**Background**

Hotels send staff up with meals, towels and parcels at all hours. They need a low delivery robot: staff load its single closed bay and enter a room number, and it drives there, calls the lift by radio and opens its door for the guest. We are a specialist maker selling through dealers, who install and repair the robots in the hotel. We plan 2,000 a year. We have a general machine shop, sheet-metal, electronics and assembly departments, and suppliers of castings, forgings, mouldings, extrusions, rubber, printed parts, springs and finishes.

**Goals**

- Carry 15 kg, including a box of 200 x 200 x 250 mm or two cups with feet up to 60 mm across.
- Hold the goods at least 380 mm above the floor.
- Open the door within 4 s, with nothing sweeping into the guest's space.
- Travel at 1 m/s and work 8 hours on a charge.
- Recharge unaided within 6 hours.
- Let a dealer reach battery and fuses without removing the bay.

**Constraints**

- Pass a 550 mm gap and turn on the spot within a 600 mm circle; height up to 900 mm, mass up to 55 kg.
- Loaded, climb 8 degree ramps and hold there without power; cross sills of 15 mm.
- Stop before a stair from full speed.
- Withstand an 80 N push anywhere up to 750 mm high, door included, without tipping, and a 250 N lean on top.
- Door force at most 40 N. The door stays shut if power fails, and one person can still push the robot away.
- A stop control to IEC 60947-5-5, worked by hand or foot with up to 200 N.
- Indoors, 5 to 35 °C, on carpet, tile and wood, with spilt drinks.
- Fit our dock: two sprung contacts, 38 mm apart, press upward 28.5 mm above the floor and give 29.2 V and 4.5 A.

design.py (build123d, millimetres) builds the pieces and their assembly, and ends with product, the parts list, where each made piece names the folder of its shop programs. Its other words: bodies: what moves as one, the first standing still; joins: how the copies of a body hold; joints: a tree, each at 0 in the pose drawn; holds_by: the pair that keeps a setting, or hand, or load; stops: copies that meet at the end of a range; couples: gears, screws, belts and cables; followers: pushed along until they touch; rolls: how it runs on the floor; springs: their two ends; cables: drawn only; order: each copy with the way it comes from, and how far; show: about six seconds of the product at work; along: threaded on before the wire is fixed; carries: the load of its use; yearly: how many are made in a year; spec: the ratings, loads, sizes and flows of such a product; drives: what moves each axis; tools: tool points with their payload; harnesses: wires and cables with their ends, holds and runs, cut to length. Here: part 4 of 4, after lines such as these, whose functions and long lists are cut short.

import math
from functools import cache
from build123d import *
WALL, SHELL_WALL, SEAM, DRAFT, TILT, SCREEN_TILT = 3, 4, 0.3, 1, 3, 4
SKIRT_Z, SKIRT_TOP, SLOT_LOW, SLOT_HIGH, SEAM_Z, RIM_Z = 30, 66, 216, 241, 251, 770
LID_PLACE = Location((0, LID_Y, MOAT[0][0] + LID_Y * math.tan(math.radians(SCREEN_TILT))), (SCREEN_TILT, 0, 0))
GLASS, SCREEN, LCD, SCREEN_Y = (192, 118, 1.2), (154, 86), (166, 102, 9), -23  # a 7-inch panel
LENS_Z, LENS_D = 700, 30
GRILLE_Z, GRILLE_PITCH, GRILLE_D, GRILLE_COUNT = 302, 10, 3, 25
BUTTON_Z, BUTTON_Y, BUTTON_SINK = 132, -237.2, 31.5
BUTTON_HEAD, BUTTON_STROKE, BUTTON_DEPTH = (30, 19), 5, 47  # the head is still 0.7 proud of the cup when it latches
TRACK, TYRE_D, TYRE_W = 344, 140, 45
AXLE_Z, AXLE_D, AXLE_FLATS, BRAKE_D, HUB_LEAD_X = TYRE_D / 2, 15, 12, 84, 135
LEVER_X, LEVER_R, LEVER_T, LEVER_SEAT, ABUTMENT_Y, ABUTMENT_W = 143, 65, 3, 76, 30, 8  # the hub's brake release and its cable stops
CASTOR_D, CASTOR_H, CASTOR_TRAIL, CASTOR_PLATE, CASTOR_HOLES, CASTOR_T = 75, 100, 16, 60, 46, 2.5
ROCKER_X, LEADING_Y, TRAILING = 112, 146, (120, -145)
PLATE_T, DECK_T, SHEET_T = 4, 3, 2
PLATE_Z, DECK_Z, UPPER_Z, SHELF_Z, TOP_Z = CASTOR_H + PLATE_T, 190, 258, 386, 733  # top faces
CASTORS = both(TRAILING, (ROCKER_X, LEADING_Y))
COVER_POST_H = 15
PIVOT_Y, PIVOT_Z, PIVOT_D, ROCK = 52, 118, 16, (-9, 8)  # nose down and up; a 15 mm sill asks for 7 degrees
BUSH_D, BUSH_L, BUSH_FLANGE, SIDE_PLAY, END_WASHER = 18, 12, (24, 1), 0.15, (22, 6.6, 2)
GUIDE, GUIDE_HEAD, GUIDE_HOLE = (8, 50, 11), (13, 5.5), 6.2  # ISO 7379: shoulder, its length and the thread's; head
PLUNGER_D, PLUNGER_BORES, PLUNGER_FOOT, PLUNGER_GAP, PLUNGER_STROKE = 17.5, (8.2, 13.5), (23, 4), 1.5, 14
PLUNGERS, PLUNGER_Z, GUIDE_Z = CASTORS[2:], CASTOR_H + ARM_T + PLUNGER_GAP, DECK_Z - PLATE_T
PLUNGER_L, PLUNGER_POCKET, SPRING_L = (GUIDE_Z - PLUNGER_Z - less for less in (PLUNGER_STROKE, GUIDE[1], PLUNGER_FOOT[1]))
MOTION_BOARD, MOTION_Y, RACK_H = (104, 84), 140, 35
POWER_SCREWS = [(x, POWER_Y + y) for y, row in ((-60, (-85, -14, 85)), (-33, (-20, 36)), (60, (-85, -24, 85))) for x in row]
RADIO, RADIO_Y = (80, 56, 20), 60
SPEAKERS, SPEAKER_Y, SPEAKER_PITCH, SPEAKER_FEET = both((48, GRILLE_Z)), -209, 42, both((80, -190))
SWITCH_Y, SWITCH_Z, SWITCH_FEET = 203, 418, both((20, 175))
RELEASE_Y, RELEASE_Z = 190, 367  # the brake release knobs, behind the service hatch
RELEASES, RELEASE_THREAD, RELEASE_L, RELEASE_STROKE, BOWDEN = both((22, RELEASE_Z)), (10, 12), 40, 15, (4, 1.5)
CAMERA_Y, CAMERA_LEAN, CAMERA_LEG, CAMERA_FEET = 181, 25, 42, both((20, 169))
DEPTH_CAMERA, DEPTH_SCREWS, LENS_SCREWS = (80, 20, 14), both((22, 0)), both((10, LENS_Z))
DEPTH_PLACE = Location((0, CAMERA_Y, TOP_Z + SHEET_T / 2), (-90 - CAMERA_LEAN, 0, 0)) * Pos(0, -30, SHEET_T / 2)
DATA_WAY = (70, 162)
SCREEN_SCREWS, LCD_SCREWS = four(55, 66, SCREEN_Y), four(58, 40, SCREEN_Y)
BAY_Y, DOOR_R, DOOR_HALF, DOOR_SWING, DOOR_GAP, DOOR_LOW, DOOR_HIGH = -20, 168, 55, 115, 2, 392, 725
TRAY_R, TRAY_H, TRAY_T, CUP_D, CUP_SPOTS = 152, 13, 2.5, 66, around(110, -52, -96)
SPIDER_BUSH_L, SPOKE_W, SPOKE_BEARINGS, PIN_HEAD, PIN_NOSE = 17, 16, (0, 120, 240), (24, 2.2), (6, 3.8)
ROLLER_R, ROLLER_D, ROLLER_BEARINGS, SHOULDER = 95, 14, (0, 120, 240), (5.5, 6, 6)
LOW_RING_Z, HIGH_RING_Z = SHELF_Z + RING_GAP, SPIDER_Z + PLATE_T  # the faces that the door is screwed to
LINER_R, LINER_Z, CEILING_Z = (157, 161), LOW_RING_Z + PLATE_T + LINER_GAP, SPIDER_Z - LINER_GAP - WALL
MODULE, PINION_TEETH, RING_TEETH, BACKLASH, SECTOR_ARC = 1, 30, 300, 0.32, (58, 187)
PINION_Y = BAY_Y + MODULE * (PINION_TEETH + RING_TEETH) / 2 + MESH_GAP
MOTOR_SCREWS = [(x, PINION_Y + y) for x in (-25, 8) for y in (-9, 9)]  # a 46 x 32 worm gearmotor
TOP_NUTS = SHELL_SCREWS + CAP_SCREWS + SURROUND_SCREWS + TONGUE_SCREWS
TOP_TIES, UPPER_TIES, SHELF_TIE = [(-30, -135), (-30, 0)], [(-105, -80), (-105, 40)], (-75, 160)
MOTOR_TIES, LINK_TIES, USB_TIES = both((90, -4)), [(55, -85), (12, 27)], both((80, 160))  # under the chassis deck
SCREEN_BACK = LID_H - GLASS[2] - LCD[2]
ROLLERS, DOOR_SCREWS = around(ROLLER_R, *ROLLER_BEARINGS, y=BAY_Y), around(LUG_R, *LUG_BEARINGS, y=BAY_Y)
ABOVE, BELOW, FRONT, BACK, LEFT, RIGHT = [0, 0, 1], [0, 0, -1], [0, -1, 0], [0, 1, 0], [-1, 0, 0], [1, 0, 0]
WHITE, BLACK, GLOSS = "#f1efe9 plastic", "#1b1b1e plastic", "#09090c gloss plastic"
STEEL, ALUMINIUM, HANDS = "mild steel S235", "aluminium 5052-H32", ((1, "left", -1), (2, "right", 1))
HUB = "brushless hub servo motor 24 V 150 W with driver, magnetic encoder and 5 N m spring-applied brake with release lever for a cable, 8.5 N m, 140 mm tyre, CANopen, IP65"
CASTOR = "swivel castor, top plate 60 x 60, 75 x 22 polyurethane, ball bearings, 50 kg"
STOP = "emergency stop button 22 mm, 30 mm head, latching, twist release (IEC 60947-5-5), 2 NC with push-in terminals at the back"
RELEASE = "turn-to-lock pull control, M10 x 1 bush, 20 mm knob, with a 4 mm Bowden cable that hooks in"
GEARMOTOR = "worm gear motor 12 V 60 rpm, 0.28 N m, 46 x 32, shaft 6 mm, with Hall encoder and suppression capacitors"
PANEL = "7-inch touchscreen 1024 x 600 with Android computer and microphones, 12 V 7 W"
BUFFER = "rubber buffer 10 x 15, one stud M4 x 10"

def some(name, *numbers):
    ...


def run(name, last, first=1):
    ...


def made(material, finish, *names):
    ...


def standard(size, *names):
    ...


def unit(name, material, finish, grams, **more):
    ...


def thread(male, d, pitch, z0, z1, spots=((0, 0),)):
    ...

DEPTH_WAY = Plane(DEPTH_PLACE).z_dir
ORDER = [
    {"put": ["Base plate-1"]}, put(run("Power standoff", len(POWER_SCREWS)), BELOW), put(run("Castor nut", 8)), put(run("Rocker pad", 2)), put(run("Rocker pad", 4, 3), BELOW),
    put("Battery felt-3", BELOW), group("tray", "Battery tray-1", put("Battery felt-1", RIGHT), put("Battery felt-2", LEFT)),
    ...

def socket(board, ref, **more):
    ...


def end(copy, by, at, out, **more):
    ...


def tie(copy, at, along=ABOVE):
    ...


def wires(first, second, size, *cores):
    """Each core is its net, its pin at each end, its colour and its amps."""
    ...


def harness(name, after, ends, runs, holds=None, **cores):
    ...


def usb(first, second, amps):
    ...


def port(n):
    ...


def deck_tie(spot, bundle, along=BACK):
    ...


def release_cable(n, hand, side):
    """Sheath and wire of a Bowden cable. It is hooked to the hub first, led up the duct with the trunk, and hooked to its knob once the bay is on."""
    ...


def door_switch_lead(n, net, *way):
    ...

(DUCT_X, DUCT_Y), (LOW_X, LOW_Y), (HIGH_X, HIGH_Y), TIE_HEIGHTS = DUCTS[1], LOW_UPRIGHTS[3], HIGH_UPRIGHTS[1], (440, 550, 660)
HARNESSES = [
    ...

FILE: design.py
    harness("Body trunk", "Upright screw-6",
            {"down": end("Lower upright-3", "Micro-Fit 2x4", (-DUCT_X, LOW_Y - 16, 325), ABOVE, row=RIGHT, mates="Base trunk.up"), "head": socket("Head", "J1"), "sound": socket("Head", "J2"),
             "switch": end("Main switch-1", "spade 4.8", (0, SWITCH_Y - 11, SWITCH_Z), FRONT, row=RIGHT, pitch=7),
             **{hand: end(f"Speaker-{n}", "solder", (SPEAKERS[n - 1][0], SPEAKER_Y + 32, GRILLE_Z), BACK, row=RIGHT, pitch=6) for n, hand, _ in HANDS}},
            [["down", 37, "low"], ["left", 50, "pair"], ["right", 150, "pair"], {"via": ["pair", 90, "front", 122, "back", 150, "low"], "cover": "sleeve"},
             {"via": ["low", 36.5, "mid", 52, "t1", 112, "t2", 112, "t3", 94, [-DUCT_X, DUCT_Y, TOP_Z], "high"], "cover": "braid"},
             {"via": ["mid", 112, [-134, 135, 414], [-118, 160, 398], "behind", 105, [-25, 162, SWITCH_Z], "switch"], "cover": "twisted"},
             ["high", 85, [-100, 88, 754], "head"], ["high", 125, [-80, 66, 760], "sound"]],
            {"pair": {"at": [-75, -140, GRILLE_Z], "along": LEFT}, "behind": tie("Bay shelf-1", (*SHELF_TIE, SHELF_Z + 1.8), RIGHT),
             **{name: tie("Upper deck-1", (*spot, UPPER_Z + 2.2), BACK) for name, spot in zip(("front", "back"), UPPER_TIES)},
             **{name: {"at": [-DUCT_X, DUCT_Y, z], "along": ABOVE} for name, z in (("low", 366), ("mid", 402), ("high", 742))},
             **{f"t{k}": tie("Upper upright-1", (-HIGH_X - 13.5, HIGH_Y, z)) for k, z in enumerate(TIE_HEIGHTS, 1)}},
            wires=wires("down", "head", "AWG22", ("+12VH", 1, 1, "orange", 1.2), ("+12VD", 4, 3, "violet", 1.4), ("GND", 5, 4, "black", 1.3), ("GND", 8, 6, "black", 1.3))
            + wires("down", "head", "AWG24", ("CANH", 2, 2, "yellow", 0.05), ("CANL", 6, 5, "green", 0.05))
            + wires("down", "switch", "AWG22", ("ON", 3, 1, "white", 0.01), ("ON_RET", 7, 2, "grey", 0.01))
            + wires("left", "sound", "AWG24", ("LEFT_P", 1, 1, "red", 0.5), ("LEFT_N", 2, 2, "blue", 0.5)) + wires("right", "sound", "AWG24", ("RIGHT_P", 1, 4, "brown", 0.5), ("RIGHT_N", 2, 3, "grey", 0.5))),
    harness("Data trunk", "Upright screw-6",
            {**{f"usb{n}": {**port(n), "after": "Shelf screw-1"} for n in (2, 3, 4)},
             "radio": end("Radio module-1", "USB-C", (RADIO[0] / 2, RADIO_Y + 19, UPPER_Z + 11), RIGHT, row=BACK),
             "wide": end("Wide camera-1", "USB-C", (15, CAMERA_Y + 9, LENS_Z), RIGHT, row=ABOVE),
             "depth": end("Depth camera-1", "USB-C", (DEPTH_PLACE * Pos(34.5, 0)).position, -DEPTH_WAY, row=list(Plane(DEPTH_PLACE).y_dir))},
            [*[[f"usb{n}", length, [10 * n + 20, 218, 146], "base"] for n, length in ((2, 145), (3, 135), (4, 130))],
             ["base", 230, [95, 122, 170], [122, 110, 168], [DUCT_X, DUCT_Y, DECK_Z], [DUCT_X, DUCT_Y, SLOT_HIGH], "post"],
             ["post", 140, [112, 100, 325], [95, 82, 285], "radio"],
             ["post", 150, [DUCT_X, DUCT_Y, SHELF_Z], "t1", 112, "t2", 112, "t3"], ["t3", 140, [119, 152, 686], [100, 178, 698], "wide"], ["t3", 30.5, "t4", 149, [116, 152, 708], [90, 165, 710], [*DATA_WAY, TOP_Z], [56, 152, 764], "depth"]],
            {"base": deck_tie(USB_TIES[1], 7), "post": tie("Lower upright-4", (LOW_X, LOW_Y - 13.6, 308)),
             **{f"t{k}": tie("Upper upright-2", (HIGH_X + 13, HIGH_Y, z)) for k, z in enumerate((*TIE_HEIGHTS, 690), 1)}},
            cables=[usb("usb2", "radio", 0.6), usb("usb3", "wide", 0.2), usb("usb4", "depth", 0.4)]),
    harness("Door motor", "Head board screw-1", {"motor": end("Door gearmotor-1", "JST PH 6", (-71.5, PINION_Y, TOP_Z + 12.5), LEFT, row=BACK), "head": socket("Head", "J3")},
            [["motor", 90, [-84, 128, 752], [-55, 110, 762], "head"]],
            wires=wires("motor", "head", "AWG26", *[(net, pin, pin, colour, amps) for pin, (net, colour, amps) in enumerate((
                ("MOTOR_A", "red", 0.6), ("GND", "black", 0.02), ("HALL_A", "yellow", 0.01), ("HALL_B", "green", 0.01), ("+3V3", "blue", 0.02), ("MOTOR_B", "white", 0.6)), 1)])),
    door_switch_lead(1, "SHUT", 110, [100, 48, 742], [66, 62, 757]), door_switch_lead(2, "OPEN", 55, [-62, 100, 750], [-50, 92, 758]),
    harness("Light", "Light screw-1", {"light": socket("Light", "J1"), "head": socket("Head", "J6")}, [{"via": ["light", 33, "front", 137, "back", 70, [-18, 36, 754], "head"], "cover": "twisted"}],
            {name: tie("Top plate-1", (*spot, TOP_Z + 1.3), BACK) for name, spot in zip(("front", "back"), TOP_TIES)},
            wires=wires("light", "head", "AWG26", ("+12VL", 1, 1, "red", 0.12), ("LIGHT", 2, 2, "black", 0.12))),
    harness("Screen", "Cap screw-1", {"head": socket("Head", "J7"), "screen": end("Screen computer-1", "JST PH 7", (LID_PLACE * Pos(46, SCREEN_Y, SCREEN_BACK - 7.5)).position, RIGHT, row=BACK)},
            [{"via": ["head", 130, [45, 36, 756], [80, 10, 745], [76, -28, 752], "screen"], "cover": "sleeve"}],
            wires=wires("head", "screen", "AWG26", *[(net, pin, pin, colour, 0.6 if pin < 3 else 0.01) for pin, (net, colour) in enumerate((
                ("+12VS", "red"), ("GND", "black"), ("AUDIO_L", "white"), ("AUDIO_R", "yellow"), ("GND", "black"), ("TX", "green"), ("RX", "blue")), 1)]))]

product = {
    "name": "Hotel delivery robot",
    "yearly": 2000,
    "pieces": {
        **made("ABS", WHITE, "Body shell", "Front base shell", "Rear base shell", "Base cover", "Belly pan", "Service hatch", "Button cup"),
        **made("ABS", "#2b2b2d plastic", "Skirt", "Contact carrier"),
        **made("ABS", GLOSS, "Door surround", "Top cap"),
        **made("ABS", BLACK, "Screen lid", "Bay liner", "Bay ceiling"),
        **made("PC", GLOSS, "Door", "Camera tongue"),
        **made("PC", "#5a4bff plastic", "Light diffuser"),
        **made("PP", "#e0605a plastic", "Floor tray"),
        **made("ABS", "#e0605a plastic", "Sill bridge"),
        **made("PBT-GF30", "black plastic", "Door track"),
        **made("acetal (POM)", "white plastic", "Door roller", "Door sector", "Spring plunger"),
        **made(STEEL, "zinc steel", "Base plate", "Chassis deck", "Upper deck", "Bay shelf", "Carrier ring", "Door spider", "Battery guard", "Battery tray",
               "Board shelf", "Speaker bracket", "Switch bracket", "Camera bracket", "Lens bracket", "Release bracket", "Sensor bracket"),
        **made("structural steel S355", "zinc steel", "Axle clamp", "Castor arm"),
        **made(ALUMINIUM, "aluminium", "Top plate", "Screen bracket"),
        **made("aluminium 6063-T6", "aluminium", "Lower upright", "Upper upright"),
        **made("aluminium 6061-T6", "aluminium", "Mounting block", "Wheel carrier"),
        **made("free-cutting steel 11SMnPb30", "zinc steel", "Pillar", "Slot post", "Door post", "Ballast bar"),
        **made("free-cutting steel 11SMnPb30", "blackened steel", "Door pinion"),
        **made("steel C45", "blackened steel", "Pivot shaft"),
        **made("spring steel", "steel", "Rocker spring"),
        **made("stainless steel 303", "steel", "Door pin"),
        **made("rubber NR", "black rubber", "Rocker pad"),
        **made("rubber EPDM", "black rubber", "Lid plug"),
        **made("foam", "dark grey foam", "Battery pad", "Lid gasket"),
        **made("brass C260", "nickel", "Charging strip"),
        **made("FR4", "green", "Power board", "Motion board", "Head board"),
        **made("FR4", "white", "Light board"),
        "Hub stator": unit(HUB, "steel", "copper", 2470),
        "Hub lever": unit(HUB, "steel", "zinc steel", 30),
        "Hub rotor": unit(HUB, "aluminium", "black paint", 1250),
        "Hub tyre": unit(HUB, "polyurethane", "dark grey rubber", 240),
        "Hub bearing": unit(HUB, "steel", "steel", 30),
        "Castor plate": unit(CASTOR, "steel", "zinc steel", 140),
        "Castor fork": unit(CASTOR, "steel", "zinc steel", 135),
        "Castor wheel": unit(CASTOR, "polyurethane", "grey plastic", 130),
        **{name: unit(f"flanged composite bush 16 x 18 x {length}, flange 24", "steel", "bronze", grams)
           for name, length, grams in (("Rocker bush", BUSH_L, 6.5), ("Spider bush", SPIDER_BUSH_L, 8.5))},
        "Shaft washer": unit("large washer DIN 440 M6, 6.6 x 22 x 2", "steel", "zinc steel", 5.4),
        "Battery": unit("LiFePO4 battery pack 25.6 V 20 Ah, 512 Wh, with protection board, thermistor, coulomb counter, CAN port and switch input",
                        "ABS", "blue plastic", 5200),
        "Braking resistor": unit("aluminium-housed braking resistor 10 ohm, 50 W in short pulses, with leads", "aluminium", "gold", 35),
        "Computer": unit("fanless navigation computer 12 V 15 W, four USB-C, UART", "aluminium", "dark grey paint", 520),
        "Lidar": unit("2D lidar scanner 25 m, 5 V 2 W, USB", "PC", "black plastic", 190),
        "Radio module": unit("radio module with Wi-Fi, 4G and LoRa lift link, 5 V 3 W, USB, three aerials", "ABS", "dark grey plastic", 160),
        "Depth camera": unit("stereo depth camera 80 x 20 x 14, 5 V 2 W, USB", "aluminium", "dark grey paint", 50, threads=thread(False, 3, 0.5, 0, 6, DEPTH_SCREWS)),
        "Wide camera": unit("wide-angle camera 30 x 30, 5 V 1 W, USB", "aluminium", "#27343f gloss plastic", 45,
                            threads=thread(False, 3, 0.5, 0, 6, [(x, 0) for x, _ in LENS_SCREWS])),
        "Docking sensor": unit("ultrasonic range sensor 5 V with its driver, in a rubber sleeve, for a 16 mm hole", "rubber", GLOSS, 6),
        "Floor sensor": unit("infrared cliff sensor 5 V, open collector, in a rubber sleeve, for a 16 mm hole", "rubber", GLOSS, 6),
        "Drop sensor": unit("time-of-flight range sensor 5 V, 2 m, 100 Hz, open collector with a taught range, in a rubber sleeve, for a 16 mm hole", "rubber", GLOSS, 6),
        "Safety edge": unit("pressure-sensitive bumper strip 36 x 3, self-adhesive, with a lead in and a lead out, made to length", "rubber", "#2b2b2d plastic", 170),
        "Short safety edge": unit("pressure-sensitive bumper strip 36 x 3, self-adhesive, with 8k2 end resistor and lead, made to length", "rubber", "#2b2b2d plastic", 13),
        "Speaker": unit("loudspeaker 52 x 52, 8 ohm, 5 W", "steel", "black paint", 106),
        "Main switch": unit("snap-in rocker switch 21 x 15, 1-pole, 6 A", "PA6", "black plastic", 4),
        "Release guide": unit(RELEASE, "steel", "zinc steel", 16, threads=thread(True, RELEASE_THREAD[0], 1, -RELEASE_THREAD[1], -0.5)),
        "Release knob": unit(RELEASE, "PA6", "black plastic", 8),
        "Release nut": unit(RELEASE, "steel", "zinc steel", 3, threads=thread(False, RELEASE_THREAD[0], 1, 0, 4)),
        "Emergency stop body": unit(STOP, "PA6", "black plastic", 14, threads=thread(True, 22, 1.5, -13, -0.5)),
        "Emergency stop button": unit(STOP, "PA6", "#b3201c plastic", 11),
        "Emergency stop nut": unit(STOP, "PA6", "grey plastic", 3, threads=thread(False, 22, 1.5, 0, 6)),
        "Emergency stop contacts": unit(STOP, "PA6", "grey plastic", 28),
        "Door gearmotor": unit(GEARMOTOR, "zinc alloy", "zinc alloy", 155, threads=thread(False, 3, 0.5, 0, 5, [(x, y - PINION_Y) for x, y in MOTOR_SCREWS])),
        "Gearmotor shaft": unit(GEARMOTOR, "steel", "steel", 8),
        "Door switch": unit("magnetic reed limit switch in a flanged case, with leads", "ABS", "black plastic", 4),
        **{name: unit("self-adhesive pile strip 4.8 x 3, cut from the roll", "felt", "black felt", 1) for name in ("Brush strip", "Inner sill brush", "Outer sill brush")},
        "Battery felt": unit("self-adhesive felt strip 20 x 1.5, cut from the roll", "felt", "black felt", 3),
        "Door magnet": {"bought": "MAGNET 8x4"},
        "Buffer stud": unit(BUFFER, "steel", "zinc steel", 1.9, threads=thread(True, 4, 0.7, 0, -10)),
        "Door buffer": unit(BUFFER, "rubber", "black rubber", 1.2),
        "Screen glass": unit(PANEL, "glass", GLOSS, 30),
        "Screen display": unit(PANEL, "aluminium", "#dcecff plastic", 230, threads=thread(False, 3, 0.5, -GLASS[2] - LCD[2], 5 - GLASS[2] - LCD[2], [(x, y - SCREEN_Y) for x, y in LCD_SCREWS])),
        "Screen computer": unit(PANEL, "FR4", "green plastic", 70),
        "Shoulder screw": unit("shoulder screw DIN 923 M4 x 6 with nylon patch", "steel", "zinc steel", 2.6, threads=thread(True, 4, 0.7, 0, -SHOULDER[2])),
        "Guide screw": unit("shoulder screw 8 x 50, M6, ISO 7379, 12.9, with thread lock", "steel", "blackened steel", 27, threads=thread(True, 6, 1, 0, -GUIDE[2])),
        **{name: unit(f"male-female hexagon standoff M4 x {height} + 6, 7 across flats, brass", "brass", "brass", grams,
                      threads=thread(True, 4, 0.7, 0, -6) + thread(False, 4, 0.7, height, height - 9))
           for name, height, grams in (("Shelf standoff", RACK_H, 12), ("Cover standoff", COVER_POST_H, 5))},
        **{name: unit("flanged button head screw M6 x 12, 10.9, with thread lock", "steel", "blackened steel", 4.3, threads=thread(True, 6, 1, 0, -12))
           for name in ("Pillar screw", "Post screw", "Door pin screw")},
        "Door post screw": unit("flanged button head screw M5 x 10, 10.9, with thread lock", "steel", "blackened steel", 2.6, threads=thread(True, 5, 0.8, 0, -10)),
        **{name: unit(f"push-in rubber grommet, bore 15, for a 20 mm hole in {panel} mm sheet", "rubber", "black rubber", 2, flexible=True)
           for name, panel in (("Plate grommet", PLATE_T), ("Bay grommet", DECK_T))},
        "Shelf plug": unit("push-in rubber blanking plug for a 12 mm hole in 3 mm sheet", "rubber", "black rubber", 0.7, flexible=True),
        **standard("ISO7380 M3x6 with nylon patch", "Resistor screw", "Power board screw", "Motion board screw", "Head board screw", "Speaker screw",
                   "Speaker bracket screw", "Radio screw", "Gearmotor screw", "Camera screw", "Screen screw", "Sensor bracket screw"),
        **standard("ISO7380 M3x8 with nylon patch", "Light screw", "Door switch screw"),
        **standard("ISO7380 M4x8 with nylon patch", "Guard screw", "Shelf screw", "Skirt screw", "Lidar screw", "Tray screw",
                   "Contact carrier screw", "Door screw", "Sector screw", "Shell screw", "Trim screw", "Cap screw", "Bridge screw"),
        **standard("ISO7380 M4x10 with nylon patch", "Camera bracket screw", "Switch bracket screw", "Cover screw"),
        **standard("ISO4026 M3x5 with thread lock", "Set screw"),
        **standard("ISO7380 M5x10 with thread lock", "Castor screw"),
        **standard("ISO7380 M6x16 with thread lock", "Upright screw", "Block screw", "Shaft screw", "Arm screw", "Ballast screw"),
        **standard("ISO10642 M5x16 with thread lock", "Clamp screw"),
        **standard("TAPPING 2.9x9.5", "Pan screw", "Track screw", "Liner screw", "Lid screw"),
        **standard("CLINCH M4", "Top nut", "Shelf nut", "Bracket nut"),
        **standard("CLINCH M5", "Castor nut"),
        **standard("CLINCH M3", "Small nut"),
        **standard("STANDOFF M3x8", "Motion standoff", "Head standoff"),
        **standard("STANDOFF M3x10", "Power standoff"),
        **standard("STUD M4x15", "Strip stud"),
        **standard("ISO4032 M4", "Terminal nut"),
        **standard("ISO4032 M6", "Guide nut"),
        **standard("ISO10511 M4", "Strip nut")},
    "bodies": {
        "chassis": ["Base plate-1"],
        **{f"{hand} carrier": [f"Wheel carrier-{n}", f"Axle clamp-{n}", f"Hub stator-{n}", f"Castor arm-{n}", f"Castor plate-{n + 2}", *run("Castor screw", 4 * n + 8, 4 * n + 5),
                               *[copy for name in ("Clamp screw", "Arm screw", "Rocker bush") for copy in some(name, n, n + 2)]] for n, hand, _ in HANDS},
        **{f"{hand} wheel": [f"Hub rotor-{n}", f"Hub tyre-{n}", *some("Hub bearing", n, n + 2)] for n, hand, _ in HANDS},
        **{f"{hand} plunger": [f"Spring plunger-{n}", f"Rocker spring-{n}"] for n, hand, _ in HANDS},
        **{f"{hand} {body}": [f"{piece}-{n}"] for n, hand, _ in HANDS for body, piece in (("brake lever", "Hub lever"), ("release knob", "Release knob"))},
        **{f"castor fork {n}": [f"Castor fork-{n}"] for n in range(1, 5)},
        **{f"castor wheel {n}": [f"Castor wheel-{n}"] for n in range(1, 5)},
        "door": ["Door-1", "Door sector-1", "Door magnet-1", "Carrier ring-1", "Door spider-1", "Spider bush-1", *run("Shoulder screw", 3), *run("Door screw", 6), *run("Sector screw", 3),
                 "Sill bridge-1", "Inner sill brush-1", "Outer sill brush-1", *run("Bridge screw", 4)],
        **{f"door roller {n}": [f"Door roller-{n}"] for n in range(1, 4)},
        "door pinion": ["Door pinion-1", "Set screw-1", "Gearmotor shaft-1"],
        "stop button": ["Emergency stop button-1"]},
    "joins": [
        *[[copy, sheet, "press"] for sheet, copies in (
            ("Base plate-1", run("Power standoff", len(POWER_SCREWS)) + run("Castor nut", 8)), ("Board shelf-1", run("Motion standoff", 4)), ("Bay shelf-1", run("Shelf nut", 2)),
            ("Top plate-1", run("Top nut", len(TOP_NUTS)) + run("Small nut", 7) + run("Head standoff", 4)), ("Lens bracket-1", run("Bracket nut", 2)),
            ("Release bracket-1", run("Bracket nut", 4, 3))) for copy in copies],
        *[[copy, f"Wheel carrier-{n}", "press"] for n in (1, 2) for copy in some("Rocker bush", n, n + 2)], ["Spider bush-1", "Door spider-1", "press"],
        *[["Pivot shaft-1", copy, "glue"] for copy in run("Mounting block", 2)], *[[copy, "Base plate-1", "glue"] for copy in run("Rocker pad", 4)],
        *[[copy, f"Charging strip-{n}", "press"] for n in (1, 2) for copy in some("Strip stud", n, n + 2)],
        ["Safety edge-1", "Skirt-1", "glue"], ["Short safety edge-1", "Contact carrier-1", "glue"], *[[copy, "Skirt-1", "snap"] for copy in run("Floor sensor", 2)],
        *[[f"Drop sensor-{n}", f"Sensor bracket-{n}", "snap"] for n in (1, 2)], *[[f"{flank} sill brush-1", "Sill bridge-1", "glue"] for flank in ("Inner", "Outer")],
        ["Lid gasket-1", "Top cap-1", "glue"], *[[copy, "Screen lid-1", "press"] for copy in run("Lid plug", 4)],
        ["Screen glass-1", "Screen lid-1", "glue"],  # a bead of silicone, which also seals
        *[[copy, "Front base shell-1", "snap"] for copy in run("Docking sensor", 2)], *[[copy, "Door surround-1", "glue"] for copy in run("Brush strip", 2)],
        ["Button cup-1", "Front base shell-1", "weld"],  # an ultrasonic weld, drawn without its energy director
        *[[f"Battery pad-{n}", f"Battery guard-{n}", "glue"] for n in (1, 2)], ["Door surround-1", "Body shell-1", "snap"],
        *[[copy, "Battery tray-1", "glue"] for copy in run("Battery felt", 2)], ["Battery felt-3", "Base plate-1", "glue"],
        ["Floor tray-1", "Bay liner-1", "rests"], ["Main switch-1", "Switch bracket-1", "snap"], ["Camera tongue-1", "Body shell-1", "snap"],
        ["Service hatch-1", "Body shell-1", "snap"], ["Screen lid-1", "Top cap-1", "snap"]],
    "joints": [
        *[{"name": f"{hand} suspension", "type": "hinge", "on": "chassis", "moves": f"{hand} carrier", "at": [side * ROCKER_X, PIVOT_Y, PIVOT_Z], "axis": [1, 0, 0],
           "range": list(ROCK)} for _, hand, side in HANDS],
        *[{"name": f"{hand} wheel", "type": "hinge", "on": f"{hand} carrier", "moves": f"{hand} wheel", "at": [side * TRACK / 2, 0, AXLE_Z], "axis": [1, 0, 0]} for _, hand, side in HANDS],
        *[{"name": f"{hand} plunger", "type": "slide", "on": "chassis", "moves": f"{hand} plunger", "at": [*PLUNGERS[n - 1], PLUNGER_Z + PLUNGER_POCKET], "axis": ABOVE,
           "range": [0, PLUNGER_STROKE]} for n, hand, _ in HANDS],
        *[{"name": f"{hand} brake lever", "type": "hinge", "on": f"{hand} carrier", "moves": f"{hand} brake lever", "at": [side * LEVER_X, 0, AXLE_Z], "axis": LEFT,
           "range": [0, math.degrees(RELEASE_STROKE / LEVER_R)]} for _, hand, side in HANDS],
        *[{"name": f"{hand} brake release", "type": "slide", "on": "chassis", "moves": f"{hand} release knob", "at": [RELEASES[n - 1][0], RELEASE_Y, RELEASE_Z], "axis": BACK,
           "range": [0, RELEASE_STROKE], "holds_by": [f"Release guide-{n}", f"Release knob-{n}"]} for n, hand, _ in HANDS],
        *[{"name": f"castor swivel {n}", "type": "hinge", "on": body, "moves": f"castor fork {n}", "at": [x, y, CASTOR_H - 10], "axis": ABOVE}
          for n, ((x, y), body) in enumerate(zip(CASTORS, ("chassis", "chassis", "left carrier", "right carrier")), 1)],
        *[{"name": f"castor wheel {n}", "type": "hinge", "on": f"castor fork {n}", "moves": f"castor wheel {n}", "at": [x, y - CASTOR_TRAIL, CASTOR_D / 2], "axis": [1, 0, 0]}
          for n, (x, y) in enumerate(CASTORS, 1)],
        {"name": "door", "type": "hinge", "on": "chassis", "moves": "door", "at": [0, BAY_Y, LOW_RING_Z], "axis": ABOVE, "range": [0, DOOR_SWING]},
        *[{"name": f"door roller {n}", "type": "hinge", "on": "door", "moves": f"door roller {n}", "at": [x, y, LOW_RING_Z - 3], "axis": ABOVE}
          for n, (x, y) in enumerate(ROLLERS, 1)],
        {"name": "door pinion", "type": "hinge", "on": "chassis", "moves": "door pinion", "at": [0, PINION_Y, TOP_Z], "axis": ABOVE},
        {"name": "stop button", "type": "slide", "on": "chassis", "moves": "stop button", "at": [0, BUTTON_Y, BUTTON_Z], "axis": BACK, "range": [0, BUTTON_STROKE],
         "holds_by": ["Emergency stop body-1", "Emergency stop button-1"]}],
    "stops": [
        *[{"joint": f"{hand} suspension", "at": at, "between": [f"Wheel carrier-{n}", f"Rocker pad-{pad}"]} for n, hand, _ in HANDS for at, pad in zip(ROCK, (n + 2, n))],
        *[{"joint": f"{hand} plunger", "at": at, "between": [f"Spring plunger-{n}", copy]} for n, hand, _ in HANDS for at, copy in ((0, f"Guide screw-{n}"), (PLUNGER_STROKE, "Chassis deck-1"))],
        {"joint": "door", "at": 0, "between": ["Door-1", "Door buffer-1"]}, {"joint": "door", "at": DOOR_SWING, "between": ["Door-1", "Door buffer-2"]}],
    "couples": [{"follows": "door pinion", "drive": "door", "ratio": -RING_TEETH / PINION_TEETH, "between": ["Door pinion-1", "Door sector-1"]},
                *[{"follows": f"{hand} brake lever", "drive": f"{hand} brake release", "ratio": math.degrees(1 / LEVER_R), "cable": True} for _, hand, _ in HANDS]],
    "followers": [{"joint": f"{hand} plunger", "between": [f"Spring plunger-{n}", f"Castor arm-{n}"], "toward": -1} for n, hand, _ in HANDS],
    "springs": [{"copy": f"Rocker spring-{n}", "from": ["chassis", [*PLUNGERS[n - 1], GUIDE_Z]], "to": [f"{hand} plunger", [*PLUNGERS[n - 1], GUIDE_Z - SPRING_L]]} for n, hand, _ in HANDS],
    "cables": [cable for hand in HANDS for cable in release_cable(*hand)],
    "drives": [
        *[{"joint": f"{hand} wheel", "by": [f"Hub stator-{n}", f"Hub rotor-{n}"], "rated": 8.5, "peak": 25.5, "speed": 984, "brake": True} for n, hand, _ in HANDS],
        {"joint": "door", "by": ["Door gearmotor-1", "Gearmotor shaft-1"], "rated": 2.5, "peak": 5, "speed": 36}],  # after pinion and sector; 30 N at the door's edge at most
    "rolls": {"along": BACK, "wheels": [*[[f"{hand} wheel", f"Hub tyre-{n}"] for n, hand, _ in HANDS], *[[f"castor wheel {n}", f"Castor wheel-{n}"] for n in range(1, 5)]]},
    "tools": [{"on": "Floor tray-1", "at": [0, BAY_Y, LINER_Z + WALL + TRAY_H], "payload_kg": 15}],
    "carries": [{"on": ["Floor tray-1"], "newtons": 150}],
    "harnesses": HARNESSES,
    "order": ORDER,
    "show": [{"move": {"roll": 600}, "seconds": 1.5}, {"light": True, "seconds": 0.4}, {"move": {"door": DOOR_SWING}, "seconds": 3.2},
             {"move": {"door": 0}, "seconds": 3.2}, {"move": {"roll": 0}, "seconds": 1.5}],
    "spec": {"size": [420, 490, 786], "grams": 54400, "volts": 25.6, "watts": 60, "run_hours": 8},
}
